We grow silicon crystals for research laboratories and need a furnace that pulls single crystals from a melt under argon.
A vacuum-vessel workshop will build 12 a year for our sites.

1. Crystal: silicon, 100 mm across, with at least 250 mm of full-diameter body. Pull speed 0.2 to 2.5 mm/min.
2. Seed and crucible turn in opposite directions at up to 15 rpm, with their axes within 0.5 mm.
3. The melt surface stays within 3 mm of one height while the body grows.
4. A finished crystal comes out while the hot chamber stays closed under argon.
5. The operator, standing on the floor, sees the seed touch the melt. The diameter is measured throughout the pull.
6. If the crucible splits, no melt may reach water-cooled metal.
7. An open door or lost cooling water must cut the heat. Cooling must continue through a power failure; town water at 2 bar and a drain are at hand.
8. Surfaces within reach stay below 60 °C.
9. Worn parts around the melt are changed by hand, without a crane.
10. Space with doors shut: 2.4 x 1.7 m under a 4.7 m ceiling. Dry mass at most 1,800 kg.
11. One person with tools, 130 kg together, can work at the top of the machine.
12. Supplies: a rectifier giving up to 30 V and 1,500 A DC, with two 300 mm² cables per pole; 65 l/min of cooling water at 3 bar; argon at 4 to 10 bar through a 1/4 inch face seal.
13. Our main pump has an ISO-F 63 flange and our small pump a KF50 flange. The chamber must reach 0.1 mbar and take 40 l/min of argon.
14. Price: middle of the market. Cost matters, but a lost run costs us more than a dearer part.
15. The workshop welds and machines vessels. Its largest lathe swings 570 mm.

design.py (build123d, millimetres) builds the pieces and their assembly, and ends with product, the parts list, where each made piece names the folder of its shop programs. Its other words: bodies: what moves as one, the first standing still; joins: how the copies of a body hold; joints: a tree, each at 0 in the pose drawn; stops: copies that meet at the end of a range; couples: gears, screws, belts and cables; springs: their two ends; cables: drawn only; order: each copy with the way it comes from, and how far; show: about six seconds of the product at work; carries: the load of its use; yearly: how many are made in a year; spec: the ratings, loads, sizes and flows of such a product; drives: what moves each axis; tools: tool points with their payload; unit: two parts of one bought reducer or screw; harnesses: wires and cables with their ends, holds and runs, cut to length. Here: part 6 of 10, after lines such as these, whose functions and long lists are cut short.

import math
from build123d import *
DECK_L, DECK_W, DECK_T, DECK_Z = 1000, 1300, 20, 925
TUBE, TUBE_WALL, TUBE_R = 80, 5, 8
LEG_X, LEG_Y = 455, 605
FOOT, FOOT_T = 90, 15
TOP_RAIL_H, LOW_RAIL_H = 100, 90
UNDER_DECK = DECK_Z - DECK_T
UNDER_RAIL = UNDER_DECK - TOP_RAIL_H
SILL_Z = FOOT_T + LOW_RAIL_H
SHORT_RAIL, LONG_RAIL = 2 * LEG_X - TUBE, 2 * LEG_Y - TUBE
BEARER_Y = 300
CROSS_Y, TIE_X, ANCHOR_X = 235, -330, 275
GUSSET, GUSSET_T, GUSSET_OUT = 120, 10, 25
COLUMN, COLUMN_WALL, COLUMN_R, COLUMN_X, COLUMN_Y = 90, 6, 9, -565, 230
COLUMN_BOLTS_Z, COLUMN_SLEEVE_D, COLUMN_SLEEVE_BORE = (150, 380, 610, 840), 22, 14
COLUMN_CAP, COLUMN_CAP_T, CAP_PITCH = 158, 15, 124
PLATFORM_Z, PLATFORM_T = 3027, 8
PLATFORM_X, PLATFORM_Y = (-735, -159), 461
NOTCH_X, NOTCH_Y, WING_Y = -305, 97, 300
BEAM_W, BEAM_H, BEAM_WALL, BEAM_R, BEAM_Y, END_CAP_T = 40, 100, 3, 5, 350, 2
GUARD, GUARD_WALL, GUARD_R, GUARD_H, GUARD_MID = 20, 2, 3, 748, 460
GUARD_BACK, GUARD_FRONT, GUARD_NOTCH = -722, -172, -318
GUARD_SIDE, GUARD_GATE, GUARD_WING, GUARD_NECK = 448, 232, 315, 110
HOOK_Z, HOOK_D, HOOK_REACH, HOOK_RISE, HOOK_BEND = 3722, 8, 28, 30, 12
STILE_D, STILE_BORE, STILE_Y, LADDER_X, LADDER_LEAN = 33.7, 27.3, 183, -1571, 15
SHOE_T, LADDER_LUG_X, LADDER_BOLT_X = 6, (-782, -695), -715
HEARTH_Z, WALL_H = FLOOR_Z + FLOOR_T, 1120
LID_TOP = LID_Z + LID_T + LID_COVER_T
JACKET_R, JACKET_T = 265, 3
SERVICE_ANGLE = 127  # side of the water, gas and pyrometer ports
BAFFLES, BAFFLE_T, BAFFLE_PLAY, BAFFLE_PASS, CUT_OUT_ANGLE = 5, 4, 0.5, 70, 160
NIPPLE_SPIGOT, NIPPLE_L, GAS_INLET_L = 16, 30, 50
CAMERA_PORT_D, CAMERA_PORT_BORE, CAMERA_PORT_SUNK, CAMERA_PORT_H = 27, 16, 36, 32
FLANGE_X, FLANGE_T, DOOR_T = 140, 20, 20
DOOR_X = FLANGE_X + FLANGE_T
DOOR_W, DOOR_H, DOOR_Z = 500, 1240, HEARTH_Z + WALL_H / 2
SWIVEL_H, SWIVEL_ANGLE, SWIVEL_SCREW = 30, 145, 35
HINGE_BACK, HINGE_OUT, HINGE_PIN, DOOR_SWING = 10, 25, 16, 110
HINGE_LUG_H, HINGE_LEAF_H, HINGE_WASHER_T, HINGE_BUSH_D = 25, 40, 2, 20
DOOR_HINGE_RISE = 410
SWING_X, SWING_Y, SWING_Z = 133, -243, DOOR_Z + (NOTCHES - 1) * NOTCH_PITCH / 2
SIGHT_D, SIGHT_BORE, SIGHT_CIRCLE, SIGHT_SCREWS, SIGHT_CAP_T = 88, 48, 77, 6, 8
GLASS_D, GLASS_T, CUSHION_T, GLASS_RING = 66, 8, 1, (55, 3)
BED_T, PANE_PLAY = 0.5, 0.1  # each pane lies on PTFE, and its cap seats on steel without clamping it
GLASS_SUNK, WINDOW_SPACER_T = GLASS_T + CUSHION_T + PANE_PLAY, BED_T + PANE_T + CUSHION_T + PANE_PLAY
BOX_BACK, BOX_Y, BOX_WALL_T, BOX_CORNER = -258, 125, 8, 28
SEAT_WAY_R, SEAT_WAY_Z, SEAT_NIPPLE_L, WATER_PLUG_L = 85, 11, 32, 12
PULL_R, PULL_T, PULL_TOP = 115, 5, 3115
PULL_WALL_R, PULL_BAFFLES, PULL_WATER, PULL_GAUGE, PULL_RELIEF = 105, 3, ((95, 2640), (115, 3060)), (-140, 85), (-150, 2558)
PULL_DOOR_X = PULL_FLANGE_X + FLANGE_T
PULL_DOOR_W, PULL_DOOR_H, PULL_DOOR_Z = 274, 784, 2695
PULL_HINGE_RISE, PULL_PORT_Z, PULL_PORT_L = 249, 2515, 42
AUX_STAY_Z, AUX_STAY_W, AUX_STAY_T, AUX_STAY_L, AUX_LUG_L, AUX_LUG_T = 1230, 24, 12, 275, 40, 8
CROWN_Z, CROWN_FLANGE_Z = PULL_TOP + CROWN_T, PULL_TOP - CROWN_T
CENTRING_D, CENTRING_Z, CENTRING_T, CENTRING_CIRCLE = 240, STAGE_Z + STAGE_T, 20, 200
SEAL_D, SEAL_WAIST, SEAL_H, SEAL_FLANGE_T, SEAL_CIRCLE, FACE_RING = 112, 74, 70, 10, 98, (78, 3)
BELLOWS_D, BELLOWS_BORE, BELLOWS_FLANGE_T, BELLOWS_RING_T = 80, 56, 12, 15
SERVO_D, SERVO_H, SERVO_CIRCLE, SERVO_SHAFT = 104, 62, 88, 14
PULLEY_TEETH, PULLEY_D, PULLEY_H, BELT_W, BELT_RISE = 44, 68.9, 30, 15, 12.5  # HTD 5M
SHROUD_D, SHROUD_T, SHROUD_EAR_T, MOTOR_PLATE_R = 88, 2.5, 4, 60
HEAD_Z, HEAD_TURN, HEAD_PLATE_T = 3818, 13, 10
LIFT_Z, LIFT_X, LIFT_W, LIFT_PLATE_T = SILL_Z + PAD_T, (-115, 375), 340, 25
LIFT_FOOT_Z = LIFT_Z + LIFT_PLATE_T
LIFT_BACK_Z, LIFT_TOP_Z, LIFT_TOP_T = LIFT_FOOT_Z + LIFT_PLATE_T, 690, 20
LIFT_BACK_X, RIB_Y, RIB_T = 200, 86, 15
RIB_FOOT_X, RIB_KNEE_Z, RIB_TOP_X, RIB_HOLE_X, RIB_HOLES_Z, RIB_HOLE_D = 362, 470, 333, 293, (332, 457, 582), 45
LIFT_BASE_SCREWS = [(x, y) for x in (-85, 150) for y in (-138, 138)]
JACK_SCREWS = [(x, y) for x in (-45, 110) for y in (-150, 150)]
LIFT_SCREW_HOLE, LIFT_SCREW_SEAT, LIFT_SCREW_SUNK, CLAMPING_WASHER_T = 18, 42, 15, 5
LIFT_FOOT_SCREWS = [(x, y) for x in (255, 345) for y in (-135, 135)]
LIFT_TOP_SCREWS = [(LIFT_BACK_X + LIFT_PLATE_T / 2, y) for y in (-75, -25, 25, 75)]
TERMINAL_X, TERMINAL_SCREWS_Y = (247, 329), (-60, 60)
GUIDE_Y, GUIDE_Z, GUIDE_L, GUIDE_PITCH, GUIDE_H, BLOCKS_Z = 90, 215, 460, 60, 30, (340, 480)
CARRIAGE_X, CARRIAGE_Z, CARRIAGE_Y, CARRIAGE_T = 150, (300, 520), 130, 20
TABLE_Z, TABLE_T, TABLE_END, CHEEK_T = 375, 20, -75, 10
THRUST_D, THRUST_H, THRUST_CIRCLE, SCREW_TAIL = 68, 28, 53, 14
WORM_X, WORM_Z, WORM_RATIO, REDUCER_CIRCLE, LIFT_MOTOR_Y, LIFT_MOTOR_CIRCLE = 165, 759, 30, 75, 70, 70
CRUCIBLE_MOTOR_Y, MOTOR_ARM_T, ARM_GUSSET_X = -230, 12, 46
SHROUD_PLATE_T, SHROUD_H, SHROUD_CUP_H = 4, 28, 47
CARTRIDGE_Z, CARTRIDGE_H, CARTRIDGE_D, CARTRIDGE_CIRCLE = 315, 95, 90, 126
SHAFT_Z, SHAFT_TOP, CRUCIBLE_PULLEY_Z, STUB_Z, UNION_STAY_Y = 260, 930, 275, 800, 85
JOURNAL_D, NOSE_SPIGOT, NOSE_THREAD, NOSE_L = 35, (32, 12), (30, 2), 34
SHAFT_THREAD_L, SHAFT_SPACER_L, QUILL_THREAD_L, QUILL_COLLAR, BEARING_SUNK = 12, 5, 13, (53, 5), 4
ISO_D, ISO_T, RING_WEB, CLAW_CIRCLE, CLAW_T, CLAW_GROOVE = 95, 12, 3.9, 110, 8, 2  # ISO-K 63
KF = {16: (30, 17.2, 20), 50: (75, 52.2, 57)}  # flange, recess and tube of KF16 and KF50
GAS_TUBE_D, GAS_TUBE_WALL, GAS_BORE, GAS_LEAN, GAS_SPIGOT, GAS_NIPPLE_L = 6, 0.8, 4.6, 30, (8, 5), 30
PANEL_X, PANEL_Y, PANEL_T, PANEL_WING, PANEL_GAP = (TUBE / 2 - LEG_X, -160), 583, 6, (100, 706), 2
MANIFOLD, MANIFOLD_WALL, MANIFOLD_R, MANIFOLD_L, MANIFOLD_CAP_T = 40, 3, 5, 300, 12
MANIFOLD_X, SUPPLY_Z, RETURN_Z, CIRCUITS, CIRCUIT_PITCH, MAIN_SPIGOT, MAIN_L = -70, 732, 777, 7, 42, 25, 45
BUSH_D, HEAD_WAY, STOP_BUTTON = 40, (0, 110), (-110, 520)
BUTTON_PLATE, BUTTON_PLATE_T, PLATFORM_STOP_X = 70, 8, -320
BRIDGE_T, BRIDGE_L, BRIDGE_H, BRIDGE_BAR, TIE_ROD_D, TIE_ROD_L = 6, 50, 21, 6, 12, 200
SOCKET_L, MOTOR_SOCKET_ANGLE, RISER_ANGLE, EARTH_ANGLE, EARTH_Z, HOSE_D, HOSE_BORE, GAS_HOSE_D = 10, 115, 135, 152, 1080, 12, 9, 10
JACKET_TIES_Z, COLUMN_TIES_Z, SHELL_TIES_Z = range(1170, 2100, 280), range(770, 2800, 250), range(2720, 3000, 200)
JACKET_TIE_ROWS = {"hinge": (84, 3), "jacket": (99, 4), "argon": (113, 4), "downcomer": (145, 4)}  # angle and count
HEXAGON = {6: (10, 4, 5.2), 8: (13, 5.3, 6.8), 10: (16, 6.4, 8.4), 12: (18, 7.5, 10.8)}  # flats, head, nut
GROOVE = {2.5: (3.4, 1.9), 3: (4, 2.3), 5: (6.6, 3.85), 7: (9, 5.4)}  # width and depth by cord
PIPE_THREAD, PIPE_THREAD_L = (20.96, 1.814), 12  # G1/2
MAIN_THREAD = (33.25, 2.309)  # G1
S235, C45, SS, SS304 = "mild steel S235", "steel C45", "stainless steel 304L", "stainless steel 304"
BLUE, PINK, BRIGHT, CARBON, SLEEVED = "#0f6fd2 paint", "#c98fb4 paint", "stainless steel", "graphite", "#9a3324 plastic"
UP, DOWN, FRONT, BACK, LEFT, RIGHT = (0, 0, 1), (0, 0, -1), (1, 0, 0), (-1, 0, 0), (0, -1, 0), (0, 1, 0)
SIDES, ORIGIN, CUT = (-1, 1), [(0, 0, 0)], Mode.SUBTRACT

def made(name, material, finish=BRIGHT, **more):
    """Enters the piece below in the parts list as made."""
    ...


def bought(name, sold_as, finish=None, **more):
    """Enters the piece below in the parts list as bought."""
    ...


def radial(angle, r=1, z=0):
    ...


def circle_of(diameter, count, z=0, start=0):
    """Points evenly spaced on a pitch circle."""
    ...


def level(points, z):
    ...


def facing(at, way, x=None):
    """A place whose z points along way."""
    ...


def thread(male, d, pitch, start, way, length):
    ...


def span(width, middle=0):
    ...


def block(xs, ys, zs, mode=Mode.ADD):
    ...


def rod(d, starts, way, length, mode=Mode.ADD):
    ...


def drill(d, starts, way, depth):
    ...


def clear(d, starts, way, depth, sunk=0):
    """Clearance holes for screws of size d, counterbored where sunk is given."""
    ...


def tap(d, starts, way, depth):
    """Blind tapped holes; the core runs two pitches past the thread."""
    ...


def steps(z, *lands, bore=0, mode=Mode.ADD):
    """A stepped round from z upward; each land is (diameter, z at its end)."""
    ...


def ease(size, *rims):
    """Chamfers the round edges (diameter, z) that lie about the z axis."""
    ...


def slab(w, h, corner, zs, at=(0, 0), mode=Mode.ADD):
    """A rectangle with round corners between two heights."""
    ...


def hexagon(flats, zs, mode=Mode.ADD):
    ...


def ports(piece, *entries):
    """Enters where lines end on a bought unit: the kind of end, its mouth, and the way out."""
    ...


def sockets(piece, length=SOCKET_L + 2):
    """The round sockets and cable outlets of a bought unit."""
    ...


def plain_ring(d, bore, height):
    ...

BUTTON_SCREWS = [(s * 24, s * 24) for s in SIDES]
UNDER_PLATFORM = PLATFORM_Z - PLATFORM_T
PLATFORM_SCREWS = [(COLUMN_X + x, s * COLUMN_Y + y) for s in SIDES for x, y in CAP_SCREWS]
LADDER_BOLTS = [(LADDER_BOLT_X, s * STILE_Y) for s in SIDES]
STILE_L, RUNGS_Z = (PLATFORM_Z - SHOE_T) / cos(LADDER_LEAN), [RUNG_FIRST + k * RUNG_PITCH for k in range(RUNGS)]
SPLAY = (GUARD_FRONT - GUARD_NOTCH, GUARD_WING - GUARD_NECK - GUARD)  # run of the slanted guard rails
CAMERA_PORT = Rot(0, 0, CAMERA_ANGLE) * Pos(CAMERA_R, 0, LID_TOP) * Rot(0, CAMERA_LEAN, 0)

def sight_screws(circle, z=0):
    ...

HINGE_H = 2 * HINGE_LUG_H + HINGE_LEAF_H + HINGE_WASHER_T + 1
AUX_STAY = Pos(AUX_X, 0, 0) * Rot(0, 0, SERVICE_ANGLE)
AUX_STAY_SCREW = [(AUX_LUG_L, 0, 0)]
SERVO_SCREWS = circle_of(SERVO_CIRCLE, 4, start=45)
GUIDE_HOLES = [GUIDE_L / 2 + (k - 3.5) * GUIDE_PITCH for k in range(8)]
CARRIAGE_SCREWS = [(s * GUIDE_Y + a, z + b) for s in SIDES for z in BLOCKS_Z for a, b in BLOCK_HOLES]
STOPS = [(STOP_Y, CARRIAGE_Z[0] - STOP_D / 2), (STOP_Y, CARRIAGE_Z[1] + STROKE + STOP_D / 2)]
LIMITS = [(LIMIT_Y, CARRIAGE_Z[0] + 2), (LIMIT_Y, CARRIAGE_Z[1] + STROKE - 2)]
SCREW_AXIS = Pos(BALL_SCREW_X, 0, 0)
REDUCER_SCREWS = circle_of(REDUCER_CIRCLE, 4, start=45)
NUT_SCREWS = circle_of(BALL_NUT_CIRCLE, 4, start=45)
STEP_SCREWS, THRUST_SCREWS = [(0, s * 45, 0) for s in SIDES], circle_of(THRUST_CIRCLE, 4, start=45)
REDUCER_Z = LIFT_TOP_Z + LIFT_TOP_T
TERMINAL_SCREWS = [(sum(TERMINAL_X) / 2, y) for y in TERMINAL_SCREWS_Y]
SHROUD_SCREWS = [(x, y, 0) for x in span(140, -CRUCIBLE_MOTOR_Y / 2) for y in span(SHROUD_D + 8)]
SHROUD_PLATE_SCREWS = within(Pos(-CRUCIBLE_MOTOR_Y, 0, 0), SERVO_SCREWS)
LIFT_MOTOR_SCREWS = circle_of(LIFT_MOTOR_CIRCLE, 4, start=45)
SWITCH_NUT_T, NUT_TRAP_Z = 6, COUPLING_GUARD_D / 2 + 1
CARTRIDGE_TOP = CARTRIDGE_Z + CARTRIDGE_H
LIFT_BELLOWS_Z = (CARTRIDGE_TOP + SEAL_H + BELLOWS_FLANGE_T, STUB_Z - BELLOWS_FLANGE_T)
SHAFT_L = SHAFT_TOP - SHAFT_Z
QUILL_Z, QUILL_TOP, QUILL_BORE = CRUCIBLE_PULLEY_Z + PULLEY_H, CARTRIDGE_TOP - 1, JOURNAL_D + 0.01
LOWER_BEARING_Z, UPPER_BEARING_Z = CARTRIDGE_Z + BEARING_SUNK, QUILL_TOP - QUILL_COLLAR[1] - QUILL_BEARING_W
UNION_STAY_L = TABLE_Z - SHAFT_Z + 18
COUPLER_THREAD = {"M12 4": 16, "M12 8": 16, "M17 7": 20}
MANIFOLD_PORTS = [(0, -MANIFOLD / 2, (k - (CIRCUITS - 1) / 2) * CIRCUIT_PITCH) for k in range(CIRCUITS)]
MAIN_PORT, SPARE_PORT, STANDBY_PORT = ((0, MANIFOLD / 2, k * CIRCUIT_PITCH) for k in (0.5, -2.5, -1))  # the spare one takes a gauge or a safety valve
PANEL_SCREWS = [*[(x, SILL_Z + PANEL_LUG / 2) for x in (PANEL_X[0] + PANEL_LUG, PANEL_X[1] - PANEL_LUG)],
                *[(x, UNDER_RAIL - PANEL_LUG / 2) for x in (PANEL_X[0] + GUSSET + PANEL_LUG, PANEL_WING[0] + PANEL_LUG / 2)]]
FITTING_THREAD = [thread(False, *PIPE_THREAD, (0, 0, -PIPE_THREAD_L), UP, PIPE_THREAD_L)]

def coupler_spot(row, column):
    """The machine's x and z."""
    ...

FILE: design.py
@made("Manifold", SS)
def make_manifold():
    with BuildPart() as tube:
        slab(MANIFOLD, MANIFOLD, MANIFOLD_R, span(MANIFOLD_L))
        slab(MANIFOLD - 2 * MANIFOLD_WALL, MANIFOLD - 2 * MANIFOLD_WALL, MANIFOLD_R - MANIFOLD_WALL, span(MANIFOLD_L), mode=CUT)
        drill(NIPPLE_SPIGOT, MANIFOLD_PORTS, RIGHT, MANIFOLD_WALL)
        drill(MAIN_SPIGOT, [MAIN_PORT], LEFT, MANIFOLD_WALL)
        drill(NIPPLE_SPIGOT, [SPARE_PORT, STANDBY_PORT], LEFT, MANIFOLD_WALL)
    return tube.part


@made("Manifold cap", SS)
def make_manifold_cap():
    with BuildPart() as cap:
        slab(MANIFOLD, MANIFOLD, MANIFOLD_R, span(MANIFOLD_CAP_T))
        tap(6, [(0, MANIFOLD / 2, 0)], LEFT, 13)
    return cap.part


@made("Main nipple", SS, threads=[thread(True, *MAIN_THREAD, (0, 0, MAIN_L), DOWN, 18)])
def make_main_nipple():
    with BuildPart() as nipple:
        steps(-3, (MAIN_SPIGOT - 0.4, 0), (29.5, MAIN_L - 18), (MAIN_THREAD[0], MAIN_L), bore=21)
        ease(1.6, (MAIN_THREAD[0], MAIN_L))
    return nipple.part


def hose_port(flats, length):
    """Screws onto a nipple, whose end is at z = 0."""
    hexagon(flats, (-PIPE_THREAD_L, 4))
    steps(4, (20, length))
    steps(-PIPE_THREAD_L, (PIPE_THREAD[0], 0), (HOSE_BORE - 1, length), mode=CUT)


@bought("Hose fitting", "compression fitting G1/2 female for tube 12", "nickel", grams=45, threads=FITTING_THREAD)
@ports("Hose fitting", ("fitting", (0, 0, 22), UP))
def make_hose_fitting():
    with BuildPart() as fitting:
        hose_port(24, 22)
    return fitting.part


@bought("Hose elbow", "compression swivel elbow G1/2 female for tube 12", "nickel", grams=65, threads=FITTING_THREAD)
@ports("Hose elbow", ("fitting", (28, 0, 14), FRONT))
def make_hose_elbow():
    with BuildPart() as elbow:
        hose_port(24, 14)
        steps(14, (20, 25))
        rod(18, [(0, 0, 14)], FRONT, 28)
        drill(HOSE_BORE, ORIGIN, UP, 19)
        drill(HOSE_BORE - 1, [(0, 0, 14)], FRONT, 28)
    return elbow.part


@bought("Flow regulator", "constant-flow valve 8 l/min, G1/2 female, compression end 12", "nickel", grams=110, threads=FITTING_THREAD)
@ports("Flow regulator", ("fitting", (0, 0, 45), UP))
def make_flow_regulator():
    with BuildPart() as valve:
        steps(4, (24, 28))
        hose_port(24, 45)
    return valve.part


@bought("Flow switch", "flow switch 24 V, opens under 4 l/min, G1/2 female, compression end 12", "brass", grams=160, threads=FITTING_THREAD)
@ports("Flow switch", ("fitting", (0, 0, 45), UP), ("M8 4", (20, 0, 20), FRONT))
def make_flow_switch():
    with BuildPart() as switch:
        slab(24, 24, 3, (6, 34))
        hose_port(24, 45)
        sockets("Flow switch")
    return switch.part


def pipe_nut():
    """Shuts a nipple, whose end is at z = 0."""
    hexagon(24, (-PIPE_THREAD_L, 3))
    drill(PIPE_THREAD[0], ORIGIN, DOWN, PIPE_THREAD_L)


@bought("Nipple cap", "blanking cap G1/2 with gasket, stainless", BRIGHT, grams=26, threads=FITTING_THREAD)
def make_nipple_cap():
    """Shuts the two vents and the drain of the main door."""
    with BuildPart() as cap:
        pipe_nut()
    return cap.part


@bought("Heat cut-out", "immersion thermal cut-out 24 V, opens at 60 C, hand reset, G1/2 female", "brass", grams=120, threads=FITTING_THREAD)
@ports("Heat cut-out", ("M12 4", (15 + SOCKET_L, 0, 22), FRONT))
def make_heat_cut_out():
    with BuildPart() as switch:
        pipe_nut()
        steps(-40, (6, 3), (18, 8), (30, 36), (8, 40))
        sockets("Heat cut-out")
    return switch.part


@bought("Water gauge", "pressure gauge 50, 0 to 6 bar, back entry G1/2 female", BRIGHT, grams=130, threads=FITTING_THREAD)
def make_water_gauge():
    with BuildPart() as gauge:
        pipe_nut()
        steps(3, (14, 14), (50, 38), (53, 42))
        drill(46, [(0, 0, 42)], DOWN, 2)
    return gauge.part


@bought("Safety valve", "water safety valve 3.5 bar, G1/2 female", "brass", grams=150, threads=FITTING_THREAD)
def make_safety_valve():
    """Saves the jackets if the return to the chiller is shut."""
    with BuildPart() as valve:
        pipe_nut()
        steps(3, (24, 30), (30, 55))
        rod(20, [(0, 0, 17)], FRONT, 30)
        drill(14, [(12, 0, 17)], FRONT, 18)
    return valve.part


def standby_valve(d, length):
    with BuildPart() as valve:
        pipe_nut()
        steps(3, (d, length - 20), (16, length))
        drill(12, [(0, 0, length)], DOWN, 20)
    return valve.part


@bought("Standby inlet", "check valve G1/2 female with hose tail 16", "brass", grams=110, threads=FITTING_THREAD)
def make_standby_inlet():
    """Town water at 2 bar waits behind it, and comes in when the chiller's 3 bar fail."""
    return standby_valve(24, 50)


@bought("Standby drain", "solenoid valve 24 V 8 W, normally open, Kv 3, G1/2 union nut and hose tail 16", "brass", grams=450, threads=FITTING_THREAD)
@ports("Standby drain", ("M12 4", (55, 15 + SOCKET_L, 56), RIGHT))
def make_standby_drain():
    """Current holds it shut. If the power fails or a flow switch drops out, its spring opens it at once,
    and the town water runs through all circuits to the drain, even if the return to the chiller is shut."""
    with BuildPart() as valve:
        add(standby_valve(28, 95))
        rod(24, [(0, 0, 56)], FRONT, 35)
        block((35, 75), span(30), span(30, 56))  # the coil
        sockets("Standby drain")
    return valve.part


@bought("Supply check valve", "check valve G1 union nut and hose tail 25", "brass", grams=280, threads=[thread(False, *MAIN_THREAD, (0, 0, 0), DOWN, 15)])
def make_supply_check_valve():
    """Keeps the town water from running back through a dead chiller."""
    with BuildPart() as valve:
        hexagon(38, (-15, 3))
        steps(3, (36, 45), (25, 75))
        steps(-15, (MAIN_THREAD[0], 0), (20, 75), mode=CUT)
    return valve.part


SWIVEL = "rotary elbow G1/2 female, compression end 12, 10 bar, with a rubber-bushed torque tab that floats 2 mm"


@bought("Swivel nut", SWIVEL, "nickel", grams=40, threads=FITTING_THREAD)
def make_swivel_nut():
    with BuildPart() as nut:
        hose_port(24, 12)
    return nut.part


@bought("Swivel case", SWIVEL, "nickel", grams=90)
@ports("Swivel case", ("fitting", radial(SWIVEL_ANGLE, 30, SWIVEL_H - 10), radial(SWIVEL_ANGLE)))
def make_swivel_case():
    """Stands on the hinges' axis, so that its hose stays still when the door swings."""
    with BuildPart() as case:
        steps(5, (25, SWIVEL_H))
        rod(18, [(0, 0, SWIVEL_H - 10)], radial(SWIVEL_ANGLE), 30)
        block(span(12), (-HINGE_OUT, 0), (SWIVEL_H - 5, SWIVEL_H - 2))
        block(span(12), (-HINGE_OUT, 3 - HINGE_OUT), (SWIVEL_H - 5, SWIVEL_SCREW + 5))
        clear(4, [(0, -HINGE_OUT, SWIVEL_SCREW)], RIGHT, 3)
        steps(5, (20.3, 12.5), (HOSE_BORE, SWIVEL_H - 5), mode=CUT)
        drill(HOSE_BORE - 1, [(0, 0, SWIVEL_H - 10)], radial(SWIVEL_ANGLE), 30)
    return case.part


def coupler_threads(kind):
    return [thread(True, COUPLER_THREAD[kind], 1.5, (0, 0, -8), UP, 8)]


def coupler(kind):
    """Screws into the panel, and takes a plug on each side."""
    d, size = COUPLER_THREAD[kind], int(kind[1:3])
    with BuildPart() as body:
        steps(-20, (size, -8), (d, 0), (size, 4 + SOCKET_L))
        hexagon({16: 19, 20: 24}[d], (0, 4))
    return body.part


@bought("Sensor coupler", "M12 bulkhead coupler, 4 pins, M16x1.5", "nickel", grams=30, threads=coupler_threads("M12 4"))
@ports("Sensor coupler", ("M12 4", (0, 0, 4 + SOCKET_L), UP))
def make_sensor_coupler():
    return coupler("M12 4")


@bought("Signal coupler", "M12 bulkhead coupler, 8 pins, screened, M16x1.5", "nickel", grams=30, threads=coupler_threads("M12 8"))
@ports("Signal coupler", ("M12 8", (0, 0, 4 + SOCKET_L), UP))
def make_signal_coupler():
    return coupler("M12 8")


@bought("Power coupler", "M17 bulkhead coupler, 6 pins and earth, 630 V 14 A, M20x1.5", "nickel", grams=55, threads=coupler_threads("M17 7"))
@ports("Power coupler", ("M17 7", (0, 0, 4 + SOCKET_L), UP))
def make_power_coupler():
    return coupler("M17 7")


@bought("Earth stud", "weld stud ISO 13918 M8x20 with earthing flange, stainless", BRIGHT, material=SS304, grams=12,
        threads=[thread(True, 8, 1.25, (0, 0, 22), DOWN, 18)])
def make_earth_stud():
    with BuildPart() as stud:
        steps(0, (16, 4), (8, 22))
    return stud.part


@bought("Stop button", "emergency stop button in a box 68 x 68, two opening contacts 24 V, M12", "yellow plastic", grams=190)
@ports("Stop button", ("M12 4", (-34 - SOCKET_L, 0, 36), BACK))
def make_stop_button():
    with BuildPart() as button:
        slab(68, 68, 6, (0, 53))
        steps(53, (26, 70), (40, 84))
        fillet(button.edges().sort_by(Axis.Z)[-1], 6)
        clear(4, level(BUTTON_SCREWS, 53), DOWN, 53, sunk=45)
        sockets("Stop button")
    return button.part


@made("Button plate", S235, BLUE)
def make_button_plate():
    """Carries the platform's stop button, which stays latched while someone works at the head."""
    with BuildPart() as plate:
        block(span(BUTTON_PLATE), span(BUTTON_PLATE), (0, BUTTON_PLATE_T))
        drill(4, level(BUTTON_SCREWS, 0), UP, BUTTON_PLATE_T)
    return plate.part


@bought("Cable bush", "push-in cable bush for a hole of 40", "black rubber", material="rubber EPDM")
def make_cable_bush():
    with BuildPart() as bush:
        steps(-DECK_T, (BUSH_D + 0.3, 0), (BUSH_D + 8, 3), bore=BUSH_D - 5)
    return bush.part


GRIP_T, GRIP_HOLES = 6, [(6.9, -6, 0), (6.1, 5, -4), (4.8, 0, 9)]  # each cable's diameter and place


@bought("Cable grip", "split grommet with strain relief for three cables, hole 40", "black rubber", material="rubber EPDM")
def make_cable_grip():
    with BuildPart() as grip:
        steps(-HEAD_PLATE_T, (BUSH_D + 0.3, 0), (BUSH_D + 8, GRIP_T))
        drill(BUSH_D - 8, ORIGIN, DOWN, HEAD_PLATE_T)
        for d, x, y in GRIP_HOLES:
            drill(d, [(x, y, 0)], UP, GRIP_T)
    return grip.part


def tie_bridge():
    """Stands on its lower edge; cables are tied along the upper one."""
    with BuildPart() as bridge:
        block(span(BRIDGE_L), (0, BRIDGE_H), span(BRIDGE_T))
        fillet(bridge.edges().filter_by(Axis.Z).group_by(Axis.Y)[-1], BRIDGE_BAR)
        slab(BRIDGE_L - 2 * BRIDGE_BAR, BRIDGE_H - 2 * BRIDGE_BAR, 3, span(BRIDGE_T), (0, BRIDGE_H / 2), CUT)
    return bridge.part


@made("Tie bridge", S235, BLUE)
def make_tie_bridge():
    return tie_bridge()


@made("Vessel tie bridge", SS)
def make_vessel_tie_bridge():
    return tie_bridge()


@made("Tie rod", S235, BLUE)
def make_tie_rod():
    return plain_ring(TIE_ROD_D, 0, TIE_ROD_L)


@made("Vessel tie rod", SS)
def make_vessel_tie_rod():
    return plain_ring(TIE_ROD_D, 0, TIE_ROD_L)


@bought("Switch nut", "ISO4035 M12x1", "brass")
def make_switch_nut():
    with BuildPart() as nut:
        hexagon(HEXAGON[12][0], (0, SWITCH_NUT_T))
        drill(12, ORIGIN, UP, SWITCH_NUT_T)
    return nut.part


# ---------------------------------------------------------------- places, joins and order of assembly

# Screws and nuts on what turns or travels, the stop pins and the lever's screw are set with locking compound; none goes into the vacuum

PLACES, BODIES, JOINS, JOINTS = {}, {"frame": []}, [], []
FLIP = Rot(180, 0, 0)
FASTENERS = {"Cap screw": "ISO4762", "Hex bolt": "ISO4017", "Countersunk screw": "ISO10642", "Set screw": "ISO4026"}


def place(piece, *spots, body="frame"):
    """Gives a piece further copies, and returns their names."""
    known = PLACES.setdefault(piece, [])
    names = [f"{piece}-{len(known) + k + 1}" for k in range(len(spots))]
    known.extend(spots)
    BODIES.setdefault(body, []).extend(names)
    return names


def spot_of(copy):
    piece, number = copy.rsplit("-", 1)
    return PLACES[piece][int(number) - 1]


def join(how, firsts, seconds):
    """Joins each of the first copies to each of the second."""
    JOINS.extend([a, b, how] for a in firsts for b in seconds)


def put(copies, way=UP, travel=40):
    return {"put": copies, "from": [round(v, 6) for v in way], "travel": travel}


def bring(copies, *moves):
    return {"put": copies, "path": [list(move) for move in moves]}


def singly(*work):
    """The same steps with one copy at a time, where there is little room."""
    return [{**step, "put": [copy]} for step in work for copy in step["put"]]


def sidelong(step, travel, drop=0, radially=False):
    """One copy at a time, each brought in from its own side; drop takes it under the stand's top rails."""
    work = []
    for copy in step["put"]:
        x, y, _ = spot_of(copy).position
        out = Vector(x if radially else 0, y, 0).normalized()
        dodge = [out * 130, (0, 0, -drop)] if drop else []
        work.append(bring([copy], Vector(step["from"]) * travel, *dodge, out * 700))
    return work


def under_deck(*work, drop=130, aside=0):
    """One copy at a time, each brought in from its own side below the stand's top rails, and lifted to where its step starts."""
    return [bring([copy], *filter(any, (Vector(step["from"]) * step["travel"], (aside, 0, 0), (0, 0, -drop))),
                  (0, math.copysign(700, spot_of(copy).position.Y), 0)) for step in work for copy in step["put"]]


def group(name, work):
    return {"group": name, "steps": work}


def outward(frame):
    return tuple(frame.z_axis.direction)


def height(z):
    return Pos(0, 0, z)


def along_x(x, y, z):
    """For bars that lie along x, and plates that face +x: their y is up."""
    return facing((x, y, z), FRONT, RIGHT)


def along_y(x, y, z):
    return facing((x, y, z), RIGHT, BACK)


def fit(piece, *spots, body="frame", way=None, travel=40, **joins):
    """The step that puts a piece on from outside its own z; weld=, press=, rests= name what it is joined to."""
    copies = place(piece, *spots, body=body)
    for how, others in joins.items():
        join(how, copies, others)
    return put(copies, way or outward(spots[0]), travel)


def named(*work):
    return [copy for step in work for copy in step["put"]]


def screws(d, length, points, way, frame=Location(), body="frame", kind="Cap screw"):
    """The step that puts screws in, with their heads at the points and looking along way."""
    name = f"{kind} M{d}x{length}"
    bought(name, f"{FASTENERS[kind]} M{d}x{length}", BRIGHT)
    return fit(name, *[frame * facing(p, way) for p in points], body=body, travel=length + 1)


def set_screws(d, length, shaft, heights, frame, body):
    """Set screws along the frame's x, bearing on a shaft of that diameter."""
    return screws(d, length, [(shaft / 2 + length, 0, z) for z in heights], FRONT, frame, body, "Set screw")


def seated(seal):
    """How deep the middle of a cord lies that rests on the floor of its groove."""
    return GROOVE[seal[-1]][1] - seal[-1] / 2


def o_ring(ring, *faces, body="frame", sunk=None, travel=10):
    """An O-ring in its groove under each face."""
    name = "O-ring {:g}x{:g}".format(*ring)
    bought(name, "ORING {:g}x{:g}".format(*ring), material="rubber FKM")
    drop = GROOVE[ring[1]][1] / 2 if sunk is None else sunk
    return fit(name, *[face * height(-drop) for face in faces], body=body, travel=travel)


def bearing(number, spot, still, turning, seat, shaft, way, travel, sold_as=None):
    """Its rings are pressed into the seat and onto the shaft; the outer one slides where no seat is named."""
    rings = []
    for ring, body, on in (("outer", still, seat), ("inner", turning, shaft)):
        bought(f"Bearing {number} {ring}", sold_as or f"BEARING {number}", **({"material": "stainless steel 420"} if sold_as else {}))
        rings += named(fit(f"Bearing {number} {ring}", spot, body=body, press=[on] if on else []))
    return put(rings, way, travel)


def key(width, length, shaft, frame, body):
    name = f"Key {width}x{length}"
    bought(name, f"parallel key DIN 6885 A {width}x{width}x{length}", "steel")
    return fit(name, frame * Pos(shaft / 2 - 0.6 * width, 0, 0), body=body, way=tuple(frame.x_axis.direction), travel=6)


def unit(spot, parts, way, travel):
    """The parts (piece, body) of one bought unit, which share their origin."""
    return put([copy for piece, body in parts for copy in place(piece, spot, body=body)], way, travel)


def joint(name, kind, on, moves, at, axis, limits=None, **more):
    JOINTS.append({"name": name, "type": kind, "on": on, "moves": moves, "at": list(at), "axis": list(axis),
                   **({"range": list(limits)} if limits else {}), **more})


def sight_glass(face, cap="Sight cap", body="frame", screw=(4, 16), circle=SIGHT_CIRCLE):
    pane = face * height(-GLASS_SUNK)
    return [fit("Sight bed", pane * height(-BED_T), body=body, travel=20), o_ring(GLASS_RING, pane, body=body, travel=20),
            fit("Sight pane", pane, body=body, travel=15), fit("Sight cushion", pane * height(GLASS_T), body=body, travel=10),
            fit(cap, face, body=body, travel=10),
            screws(*screw, sight_screws(circle, SIGHT_CAP_T), UP, face, body)]


def kf_joint(size, face, closure):
    """Ring, what closes the port, and the clamp's two halves."""
    middle, side = face * height(RING_WEB / 2), face.y_axis.direction
    lid = fit(closure, face * height(RING_WEB) * FLIP, way=outward(face), travel=8)
    return [fit(f"KF{size} ring", face, travel=8), lid,
            fit(f"KF{size} clamp", middle, way=tuple(side), travel=KF[size][0] * 0.7, clamp=named(lid)),
            fit(f"KF{size} clamp jaw", middle * FLIP, way=tuple(-side), travel=KF[size][0] * 0.7)]


def claws(face, double=True, drop=0):
    """Four claws behind the ISO-K flange whose face is given, and their counter claws."""
    near = [face * FLIP * Rot(0, 0, 45 + 90 * k) * Pos(CLAW_CIRCLE / 2, 0, ISO_T + CLAW_T) for k in range(4)]
    far = [spot * height(-2 * (ISO_T + CLAW_T) - RING_WEB) * FLIP for spot in near]
    return [*singly(fit("Claw", *near, travel=20)), *(sidelong(fit("Tapped claw", *far), 3, drop) if double else []),
            *singly(screws(8, 35, [spot.position for spot in near], outward(near[0])))]


def on_round(angle, r, z):
    """A bridge's foot, way out and run on an upright shell."""
    return radial(angle, r, z), radial(angle), UP


def on_panel(row, column, under=0):
    x, z = coupler_spot(row, column)
    return (x, PANEL_Y, z - under), LEFT, UP


NIPPLES, FITTINGS = {}, {}


def nipples(host, spots, piece="Water nipple", **more):
    """The steps that weld nipples to a copy; spots gives each one's place by its duty."""
    work = [fit(piece, spot, weld=[host], **more) for spot in spots.values()]
    NIPPLES.update(zip(spots, named(*work)))
    return work


def nipple_end(duty):
    copy = NIPPLES[duty]
    return spot_of(copy) * height({"Water": NIPPLE_L, "Seat": SEAT_NIPPLE_L, "Gas": GAS_NIPPLE_L}[copy.split()[0]])


def fitting(piece, duty, toward=None, travel=15, body="frame"):
    """The step that screws a fitting onto a nipple; toward is the way of its side outlet."""
    end = nipple_end(duty)
    step = fit(piece, facing(end.position, outward(end), toward) if toward else end, travel=travel, body=body)
    FITTINGS[duty] = named(step)[0]
    return step


# Where lines are tied: the copy that carries the bridge or rod, and the piece, its foot, its way out and a bridge's run
TIES = {
    **{f"bearer {k}": ("Short top rail-4", "Tie bridge", (x, BEARER_Y + TUBE / 2, 870), RIGHT, FRONT) for k, x in enumerate((60, -110))},
    **{f"deck {k}": ("Deck-1", "Tie bridge", (x, PANEL_Y - 90, UNDER_DECK), DOWN, FRONT) for k, x in enumerate((-40, -250))},
    **{f"{name} rod": ("Service panel-1", "Tie rod", *on_panel(row, column, 20))
       for name, row, column in (("lift", 1, 0.5), ("head", 2, 3.5), ("box", 3, 1.5), ("vacuum", 3, 3.5), ("carriage", 4, 0.5), ("argon", 4, 4.5))},
    "wing": ("Service panel-1", "Tie bridge", (10, PANEL_Y + PANEL_T / 2, PANEL_WING[1]), DOWN, FRONT),
    "panel edge": ("Service panel-1", "Tie bridge", (PANEL_X[1], PANEL_Y + PANEL_T / 2, 540), FRONT, UP),
    **{f"rib {k}": ("Lift rib-2", "Tie bridge", (RIB_HOLE_X, RIB_Y + RIB_T / 2, z), RIGHT, UP) for k, z in enumerate((405, 520, 635))},
    **{f"table {k}": ("Carriage table-1", "Tie bridge", (TABLE_END, y, TABLE_Z + TABLE_T / 2), BACK, RIGHT) for k, y in enumerate((10, 100))},
    **{f"column {k}": ("Column-2", "Tie bridge", (COLUMN_X - 20, COLUMN_Y + COLUMN / 2, z), RIGHT, UP) for k, z in enumerate(COLUMN_TIES_Z)},
    "beam": ("Long beam-2", "Tie bridge", (NOTCH_X - BEAM_W / 2, 300, UNDER_PLATFORM - BEAM_H), DOWN, radial(RISER_ANGLE)),
    **{f"{name} {k}": ("Chamber jacket-1", "Vessel tie bridge", *on_round(angle, JACKET_R, z))
       for name, (angle, count) in JACKET_TIE_ROWS.items() for k, z in enumerate(JACKET_TIES_Z[:count])},
    **{f"flange {k}": ("Door flange-1", "Vessel tie bridge", (FLANGE_X, y, LID_TOP + 18), BACK, RIGHT) for k, y in enumerate((-180, 150))},
    **{f"box {k}": ("Valve box side-1", "Vessel tie bridge", (x, BOX_Y, 2440), RIGHT, UP) for k, x in enumerate((-45, 15))},
    **{f"pull {k}": ("Pull shell-1", "Vessel tie bridge", *on_round(PULL_WATER[1][0], PULL_R, z)) for k, z in enumerate(SHELL_TIES_Z)},
    "shell": ("Pull shell-1", "Vessel tie bridge", *on_round(RISER_ANGLE, PULL_R, 2990)),
    "eaves": ("Crown flange-1", "Vessel tie bridge", radial(75, 150, CROWN_FLANGE_Z), DOWN, radial(165)),
    "crown rod": ("Crown plate-1", "Vessel tie rod", radial(RISER_ANGLE, 156, CROWN_Z), UP, radial(RISER_ANGLE)),
    "stage rod": ("Stage plate-1", "Tie rod", radial(RISER_ANGLE + 4, 156, CENTRING_Z), UP, radial(RISER_ANGLE - 70))}
TIED = {}


def tie_points(*hosts, body="frame"):
    """The steps that weld bridges and rods to these copies."""
    work = []
    for name, (host, piece, foot, way, run) in TIES.items():
        if host in hosts:
            upright = Rot(90 if piece.endswith("bridge") else 0, 0, 0)
            work.append(fit(piece, facing(foot, way, run) * upright, body=body, way=way, travel=25, weld=[host]))
            TIED[name] = named(work[-1])[0]
    return work


def build_stand():
    corners = [(sx, sy) for sx in SIDES for sy in SIDES]
    low, top = FOOT_T + LOW_RAIL_H / 2, UNDER_DECK - TOP_RAIL_H / 2
    feet = fit("Foot plate", *[Pos(sx * LEG_X, sy * LEG_Y, 0) for sx, sy in corners])
    legs = {c: fit("Leg", Pos(c[0] * LEG_X, c[1] * LEG_Y, FOOT_T), weld=[foot]) for c, foot in zip(corners, named(feet))}
    short = {(piece, s): fit(piece, along_x(-SHORT_RAIL / 2, s * LEG_Y, z), way=(0, s, 0), travel=100, weld=named(legs[-1, s], legs[1, s]))
             for piece, z in (("Short low rail", low), ("Short top rail", top)) for s in SIDES}
    long = {(piece, s): fit(piece, along_y(s * LEG_X, -LONG_RAIL / 2, z), way=(s, 0, 0), travel=100, weld=named(legs[s, -1], legs[s, 1]))
            for piece, z in (("Long low rail", low), ("Long top rail", top)) for s in SIDES}
    sills, heads = (named(long[piece, -1], long[piece, 1]) for piece in ("Long low rail", "Long top rail"))
    cross = fit("Cross member", *[along_x(-SHORT_RAIL / 2, s * CROSS_Y, low) for s in SIDES], way=UP, travel=100, weld=sills)
    bearers = fit("Short top rail", *[along_x(-SHORT_RAIL / 2, s * BEARER_Y, top) for s in SIDES], way=UP, travel=110, weld=heads)
    work = [feet, *legs.values(), *short.values(), *long.values(), cross, bearers,
            fit("Cross tie", along_y(TIE_X, TUBE / 2 - CROSS_Y, low), way=UP, travel=100, weld=named(cross)),
            fit("Lift pad", height(SILL_Z), weld=named(cross))]
    for sx, sy in corners:
        work += [fit("Gusset", facing((sx * SHORT_RAIL / 2, sy * (LEG_Y + GUSSET_OUT), UNDER_RAIL), (0, -sx, 0), (-sx, 0, 0)), way=(0, sy, 0),
                     weld=named(legs[sx, sy], short["Short top rail", sy])),
                 fit("Gusset", facing((sx * (LEG_X + GUSSET_OUT), sy * LONG_RAIL / 2, UNDER_RAIL), (sy, 0, 0), (0, -sy, 0)), way=(sx, 0, 0),
                     weld=named(legs[sx, sy], long["Long top rail", sx]))]
    return work + [
        fit("Column plate", *[along_x(COLUMN_X + COLUMN / 2, s * COLUMN_Y, 0) for s in SIDES], way=BACK, weld=[sills[0], heads[0]]),
        fit("Deck", height(UNDER_DECK), weld=heads + named(bearers, short["Short top rail", -1], short["Short top rail", 1])),
        fit("Riser", height(DECK_Z), weld=["Deck-1"]),
        *[fit("Panel lug", facing((x, PANEL_Y, z), LEFT, FRONT), way=RIGHT, weld=named(short["Short low rail" if k < 2 else "Short top rail", 1]))
          for k, (x, z) in enumerate(PANEL_SCREWS)],
        *tie_points("Short top rail-4", "Deck-1")]


PLATFORM_STOP = facing((PLATFORM_STOP_X, GUARD_SIDE - BUTTON_PLATE_T / 2, PLATFORM_Z + GUARD_MID + (GUARD + BUTTON_PLATE) / 2), LEFT, FRONT)

def build_access():
    work, middle = [], UNDER_PLATFORM - BEAM_H / 2
    for s, name in zip(SIDES, ("near column", "far column")):
        spot = Pos(COLUMN_X, s * COLUMN_Y, 0)
        column = fit("Column", spot * height(FOOT_T))
        stay = [fit("Pipe stay", AUX_STAY * height(AUX_STAY_Z - AUX_STAY_T), way=radial(SERVICE_ANGLE, -1), weld=named(column))] if s > 0 else []
        work += [group(name, [column, fit("Foot plate", spot, way=DOWN, weld=named(column)), *stay,
                              fit("Column sleeve", *[spot * along_x(-COLUMN / 2, 0, z) for z in COLUMN_BOLTS_Z], travel=100, weld=named(column)),
                              fit("Column cap", spot * height(UNDER_PLATFORM - COLUMN_CAP_T), weld=named(column)), *tie_points(*named(column))]),
                 put(["@" + name], BACK), screws(12, 110, [(-COLUMN / 2, 0, z) for z in COLUMN_BOLTS_Z], BACK, spot, kind="Hex bolt")]
    work.append(screws(8, 20, level(AUX_STAY_SCREW, AUX_STAY_Z + AUX_LUG_T), UP, AUX_STAY))
    floor = fit("Platform floor", height(UNDER_PLATFORM))
    beams_x = (PLATFORM_X[0] + BEAM_W / 2, NOTCH_X - BEAM_W / 2)
    beams = fit("Long beam", *[along_y(x, -BEAM_Y, middle) for x in beams_x], way=DOWN, weld=named(floor))
    platform = [floor, beams, fit("Short beam", *[along_x(PLATFORM_X[0] + BEAM_W, s * (BEAM_Y - BEAM_W / 2), middle) for s in SIDES],
                                  way=DOWN, travel=110, weld=named(floor, beams))]
    platform += [fit("Beam cap", facing((x, s * BEAM_Y, middle), (0, s, 0), FRONT), weld=[beam]) for x, beam in zip(beams_x, named(beams)) for s in SIDES]
    rails_z, necks = (PLATFORM_Z + GUARD_MID, PLATFORM_Z + GUARD_H - END_CAP_T - GUARD / 2), []
    for s in SIDES:
        spots = [Pos(x, s * y, PLATFORM_Z) for x, y in ((GUARD_BACK, GUARD_GATE), (GUARD_BACK, GUARD_SIDE), (GUARD_FRONT, GUARD_SIDE),
                                                        (GUARD_FRONT, GUARD_WING), (GUARD_NOTCH, GUARD_NECK))]
        platform.append(fit("Guard post", *spots, weld=named(floor)))
        posts = named(platform[-1])
        necks.append(posts[-1])
        platform += [fit("Post cap", spot * height(GUARD_H - END_CAP_T), weld=[post]) for spot, post in zip(spots, posts)]
        slant = (SPLAY[0], s * SPLAY[1], 0)
        rails = {"Back guard rail": along_y(GUARD_BACK, min(s * GUARD_GATE, s * GUARD_SIDE) + GUARD / 2, 0),
                 "Side guard rail": along_x(GUARD_BACK + GUARD / 2, s * GUARD_SIDE, 0),
                 "Wing guard rail": along_y(GUARD_FRONT, min(s * GUARD_WING, s * GUARD_SIDE) + GUARD / 2, 0),
                 "Slanted guard rail": facing((GUARD_NOTCH, s * (GUARD_NECK + GUARD / 2), 0), slant, (SPLAY[1], -s * SPLAY[0], 0)) * height(-GUARD)}
        platform += [fit(piece, *[height(z) * spot for z in rails_z], way=UP, travel=320, weld=posts[k:k + 2])
                     for k, (piece, spot) in enumerate(rails.items())]
        platform.append(fit("Chain hook", Pos(GUARD_BACK, s * GUARD_GATE + GUARD / 2, HOOK_Z), way=BACK, weld=posts[:1]))
    platform.append(fit("Neck guard rail", *[along_y(GUARD_NOTCH, GUARD / 2 - GUARD_NECK, z) for z in rails_z], way=BACK, weld=necks))
    platform.append(fit("Button plate", PLATFORM_STOP * height(-BUTTON_PLATE_T), way=RIGHT, weld=["Side guard rail-3"]))
    lean = Pos(LADDER_X, 0, SHOE_T) * Rot(0, LADDER_LEAN, 0)
    stiles = [fit(piece, lean * Pos(0, s * STILE_Y, 0), way=RIGHT) for piece, s in zip(("Stile", "Far stile"), SIDES)]
    rungs = fit("Rung", *[lean * facing((0, -STILE_Y, z), RIGHT) for z in RUNGS_Z], weld=named(*stiles))
    ladder = [stiles[0], rungs, stiles[1]]
    for s, stile in zip(SIDES, stiles):
        ladder += [fit("Ladder shoe", Pos(LADDER_X, s * STILE_Y, 0), way=DOWN, weld=named(stile)),
                   fit("Ladder lug", Pos(LADDER_BOLT_X, s * STILE_Y, PLATFORM_Z), weld=named(stile))]
    return work + [group("platform", platform + tie_points("Long beam-2")), put(["@platform"], UP, 1300),
                   screws(12, 25, level(PLATFORM_SCREWS, PLATFORM_Z), UP, kind="Countersunk screw"),
                   group("ladder", ladder), put(["@ladder"], BACK, 100),
                   screws(8, 20, level(LADDER_BOLTS, PLATFORM_Z + SHOE_T), UP)]


def rotation_motor(spot, still, rotor, way, travel):
    return unit(spot, [("Rotation motor case", still), ("Rotation motor encoder", still), ("Rotation motor shaft", rotor)], way, travel)


SEAL_FAR_END = height(SEAL_H) * Rot(0, 0, 45) * FLIP


def seal_bolts(face, body="frame"):
    """Their heads lie between the two flanges of a shaft seal, where an open spanner reaches them."""
    return singly(screws(6, 20, circle_of(SEAL_CIRCLE, 4, SEAL_FLANGE_T), UP, face, body, "Hex bolt"))


def build_lift():
    guide_face = lambda y, z: facing((LIFT_BACK_X, y, z), BACK, LEFT)
    base, top, step = height(LIFT_FOOT_Z), height(REDUCER_Z), SCREW_AXIS * height(LIFT_BACK_Z)
    frame = [fit("Lift foot", base), fit("Lift back", along_x(LIFT_BACK_X, 0, LIFT_BACK_Z), way=UP, weld=["Lift foot-1"]),
             fit("Lift rib", *[facing((LIFT_BACK_X + LIFT_PLATE_T, s * RIB_Y + RIB_T / 2, LIFT_BACK_Z), LEFT, FRONT) for s in SIDES],
                 way=FRONT, travel=160, weld=["Lift foot-1", "Lift back-1"]), *tie_points("Lift rib-2")]
    arm, table = Pos(0, CRUCIBLE_MOTOR_Y, TABLE_Z), ["Carriage table-1"]
    motor_pulley, shroud = Pos(0, CRUCIBLE_MOTOR_Y, CRUCIBLE_PULLEY_Z), height(TABLE_Z - SERVO_H - SHROUD_PLATE_T) * Rot(0, 0, -90)
    carriage = [
        fit("Carriage plate", along_x(CARRIAGE_X, 0, CARRIAGE_Z[0]), body="carriage"),
        fit("Carriage table", height(TABLE_Z), body="carriage", way=BACK, weld=["Carriage plate-1"]),
        fit("Carriage cheek", *[facing((0, y, TABLE_Z + TABLE_T), LEFT, FRONT) for y in (CHEEK_T - CARRIAGE_Y, CARRIAGE_Y)],
            body="carriage", way=UP, travel=130, weld=["Carriage plate-1"] + table),
        fit("Motor arm", arm, body="carriage", way=LEFT, weld=table),
        fit("Arm gusset", *[along_x(s * ARM_GUSSET_X, -CARRIAGE_Y, TABLE_Z + MOTOR_ARM_T) for s in SIDES], body="carriage", way=UP, travel=60,
            weld=["Motor arm-1", "Carriage cheek-1"]), *tie_points(*table, body="carriage"),
        rotation_motor(arm * height(-SERVO_H), "carriage", "crucible rotor", DOWN, 40),
        screws(5, 20, level(SERVO_SCREWS, MOTOR_ARM_T), UP, arm, "carriage"),
        fit("Guard plate", shroud, body="carriage", way=DOWN, travel=50),
        screws(5, 16, SHROUD_PLATE_SCREWS, DOWN, shroud, "carriage", "Countersunk screw"),
        fit("Motor pulley", motor_pulley, body="crucible rotor", way=DOWN),
        set_screws(6, 20, SERVO_SHAFT - 2, [5], motor_pulley, "crucible rotor"),
        fit("Guide block", *[guide_face(s * GUIDE_Y, z) for s in SIDES for z in BLOCKS_Z], body="carriage", way=FRONT),
        screws(5, 25, [(CARRIAGE_X, y, z) for y, z in CARRIAGE_SCREWS], BACK, body="carriage"),
        put(place("Ball nut", SCREW_AXIS * height(TABLE_Z), body="carriage") + place("Ball screw", step, body="lift screw"), DOWN, 500),
        screws(6, 20, level(NUT_SCREWS, TABLE_Z - 10), DOWN, SCREW_AXIS, "carriage"),
        unit(step, [("Thrust bearing outer", "frame"), ("Thrust bearing inner", "lift screw")], DOWN, 50),
        fit("Ring nut M20", step * FLIP, body="lift screw")]
    motor = facing((WORM_X, LIFT_MOTOR_Y, WORM_Z), RIGHT, FRONT)
    drive = [
        fit("Lift top", height(LIFT_TOP_Z)),
        put(place("Reducer case", SCREW_AXIS * top) + place("Reducer output", SCREW_AXIS * top, body="lift screw")
            + place("Reducer worm", motor * height(-LIFT_MOTOR_Y), body="worm")),
        screws(6, 30, level(REDUCER_SCREWS, LIFT_TOP_Z), DOWN, SCREW_AXIS),
        unit(motor, [("Lift motor case", "frame"), ("Lift motor shaft", "worm")], RIGHT, 40),
        screws(5, 20, level(LIFT_MOTOR_SCREWS, 8), UP, motor)]
    lift = [
        fit("Lift base", height(LIFT_Z)), fit("Step block", SCREW_AXIS * base),
        screws(8, 35, level(STEP_SCREWS, LIFT_PLATE_T - 9), UP, SCREW_AXIS * base),
        screws(8, 16, level(JACK_SCREWS, 0), UP, base, kind="Set screw"),
        group("lift frame", frame), put(["@lift frame"]), screws(12, 30, level(LIFT_FOOT_SCREWS, LIFT_PLATE_T - 13), UP, base),
        fit("Guide rail", *[guide_face(s * GUIDE_Y, GUIDE_Z) for s in SIDES]),
        screws(5, 20, [(LIFT_BACK_X - 9, s * GUIDE_Y, GUIDE_Z + z) for s in SIDES for z in GUIDE_HOLES], BACK),
        fit("Stop pin", guide_face(*STOPS[0])),
        fit("Limit switch", *[along_x(CARRIAGE_X + CARRIAGE_T + 2, y, z) for y, z in LIMITS], travel=70),
        fit("Switch nut", *[guide_face(y, z) for y, z in LIMITS]),
        group("carriage", carriage), put(["@carriage"], UP, 560), *singly(screws(6, 35, level(THRUST_SCREWS, THRUST_H), UP, step)),
        fit("Stop pin", guide_face(*STOPS[1])),
        bearing(6004, SCREW_AXIS * height(LIFT_TOP_Z), "frame", "lift screw", None, "Ball screw-1", UP, 110),
        key(6, 32, 18, SCREW_AXIS * height(WORM_Z), "lift screw"),
        group("lift drive", drive), put(["@lift drive"], UP, 110), screws(8, 25, level(LIFT_TOP_SCREWS, -9), UP, top),
        fit("Terminal box", top * Pos(sum(TERMINAL_X) / 2, 0, 0)), screws(5, 25, level(TERMINAL_SCREWS, 16), UP, top)]
    return [group("lift", lift), put(["@lift"], FRONT, 700),
            *sidelong(fit("Clamping washer", *[base * Pos(x, y, -LIFT_SCREW_SUNK) for x, y in LIFT_BASE_SCREWS]), 20),
            *sidelong(screws(12, 30, level(LIFT_BASE_SCREWS, CLAMPING_WASHER_T - LIFT_SCREW_SUNK), UP, base), 45)]


def build_crucible_spindle():
    seal, pulley_spot, shroud = height(CARTRIDGE_TOP), height(CRUCIBLE_PULLEY_Z), spot_of("Guard plate-1")
    lance = [fit("Water lance", height(SHAFT_Z + 2), body="crucible"),
             fit("Lance spider", height(SHAFT_Z + 20), body="crucible", way=DOWN, weld=["Water lance-1"], press=["Crucible shaft-1"])]
    shaft = [fit("Crucible shaft", height(SHAFT_Z), body="crucible"), group("lance", lance), put(["@lance"], DOWN, SHAFT_L + NOSE_L)]
    quill = [fit("Crucible quill", height(QUILL_Z), body="crucible"),
             bearing(6009, height(UPPER_BEARING_Z), "carriage", "crucible", None, "Crucible quill-1", DOWN, 110)]
    housing = [
        fit("Crucible housing", height(CARTRIDGE_Z), body="carriage"), group("quill", quill), put(["@quill"], UP, 110),
        bearing(6009, height(LOWER_BEARING_Z), "carriage", "crucible", None, "Crucible quill-1", DOWN, 40),
        fit("Ring nut M45", height(LOWER_BEARING_Z) * FLIP, body="crucible"),
        unit(seal, [("Shaft seal case", "carriage"), ("Shaft seal sleeve", "crucible")], UP, 40), *seal_bolts(seal, "carriage")]
    bellows = [fit("Bellows flange", seal * height(SEAL_H) * FLIP, body="carriage"),  # micro-plasma, edge to edge with the lips
               fit("Lift bellows", height(LIFT_BELLOWS_Z[0]), body="carriage", weld=["Bellows flange-1"]), fit("Bellows flange", height(STUB_Z)),
               o_ring(FACE_RING, seal * height(SEAL_H) * FLIP, body="carriage"), o_ring(FACE_RING, height(STUB_Z))]
    join("press", ["Shaft seal sleeve-1"], ["Crucible shaft-1"])  # it grips the shaft by its two O-rings
    return [
        group("crucible housing", housing), bring(["@crucible housing"], (0, 0, 220), (0, 800, 0)),
        *sidelong(screws(8, 25, circle_of(CARTRIDGE_CIRCLE, 4, start=45), UP, seal, "carriage"), 220),
        group("bellows", bellows), put(["@bellows"], RIGHT, 800), *seal_bolts(seal * SEAL_FAR_END, "carriage"),
        *sidelong(screws(6, 20, circle_of(SEAL_CIRCLE, 4, STUB_Z + BELLOWS_FLANGE_T, 45), UP), 22, drop=100),
        group("crucible shaft", shaft), bring(["@crucible shaft"], (0, 0, HEARTH_Z - SHAFT_Z + 20), (600, 0, 0)),
        fit("Crucible pulley", pulley_spot * Rot(0, 0, 180), body="crucible", way=DOWN, travel=60),
        fit("Shaft spacer", pulley_spot * FLIP, body="crucible"), fit("Ring nut M35", pulley_spot * height(-SHAFT_SPACER_L) * FLIP, body="crucible"),
        set_screws(6, 10, JOURNAL_D, [5], pulley_spot * Rot(0, 0, 180), "crucible"),
        {"put": place("Crucible belt", pulley_spot * height(BELT_RISE) * Rot(0, 0, -90), body="carriage"), "in_place": "wound"},  # pinned
        bring(place("Crucible belt guard", shroud, body="carriage"), (0, 0, -55), (0, -800, 0)),
        fit("Motor pulley guard", shroud * Pos(-CRUCIBLE_MOTOR_Y, 0, 0) * Rot(0, 0, 180), body="carriage", way=DOWN, travel=55),
        screws(4, 8, level(SHROUD_SCREWS, -SHROUD_EAR_T), DOWN, shroud, "carriage"),
        fit("Union stay", Pos(0, UNION_STAY_Y, TABLE_Z - UNION_STAY_L), body="carriage", way=DOWN, travel=20),
        bring(place("Union case", height(SHAFT_Z), body="carriage") + place("Union rotor", height(SHAFT_Z), body="crucible"), (0, 0, -18), (0, -800, 0)),
        screws(8, 20, [(0, UNION_STAY_Y, SHAFT_Z - 26)], DOWN, body="carriage")]


def hinges(x, y, heights, flange, door, body):
    """The steps of a door's hinges: lugs onto the flange, leaves onto the door, and the pins."""
    hand = lambda z, h: Pos(x, y, z) if y > 0 else Pos(x, y, z + h) * FLIP
    feet, side = [z - HINGE_H / 2 for z in heights], (0, math.copysign(1, y), 0)
    lugs = fit("Hinge lug", *[hand(z + rise, HINGE_LUG_H) for z in feet for rise in (0, HINGE_H - HINGE_LUG_H)], way=side, weld=[flange])
    leaves = fit("Hinge leaf", *[hand(z + HINGE_LUG_H + HINGE_WASHER_T, HINGE_LEAF_H) for z in feet], body=body, way=side, weld=[door])
    bushes = [fit("Hinge bush", Pos(x, y, z + HINGE_LUG_H), body=body, way=DOWN, travel=42, press=[leaf]) for z, leaf in zip(feet, named(leaves))]
    pins = [fit("Hinge pin", *[Pos(x, y, z) for z in feet], travel=HINGE_H + 7),
            fit("E-clip", *[Pos(x, y, z - 1.5) * Rot(0, 0, -90 * side[1]) for z in feet], way=side, travel=25)]
    return lugs, [leaves, *bushes], pins


MAIN_HINGE = (DOOR_X - HINGE_BACK, DOOR_W / 2 + HINGE_OUT)
PULL_HINGE = (PULL_DOOR_X - HINGE_BACK, -PULL_DOOR_W / 2 - HINGE_OUT)
main_lugs, main_leaves, main_pins = hinges(*MAIN_HINGE, span(2 * DOOR_HINGE_RISE, DOOR_Z), "Door flange-1", "Door frame-1", "main door")
pull_lugs, pull_leaves, pull_pins = hinges(*PULL_HINGE, span(2 * PULL_HINGE_RISE, PULL_DOOR_Z), "Pull flange-1", "Pull door-1", "pull door")
SWING, CAMERA = Pos(SWING_X, SWING_Y, SWING_Z), CAMERA_PORT * height(CAMERA_PORT_H)


def baffles(piece, heights, frame=Location(), **more):
    """The step that welds baffles to their wall, every second one turned over."""
    return fit(piece, *[frame * height(z) * Rot(180 * k, 0, 0) * height(-BAFFLE_T / 2) for k, z in enumerate(heights)], **more)


def evenly(start, length, count):
    return [start + length * (k + 1) / (count + 1) for k in range(count)]
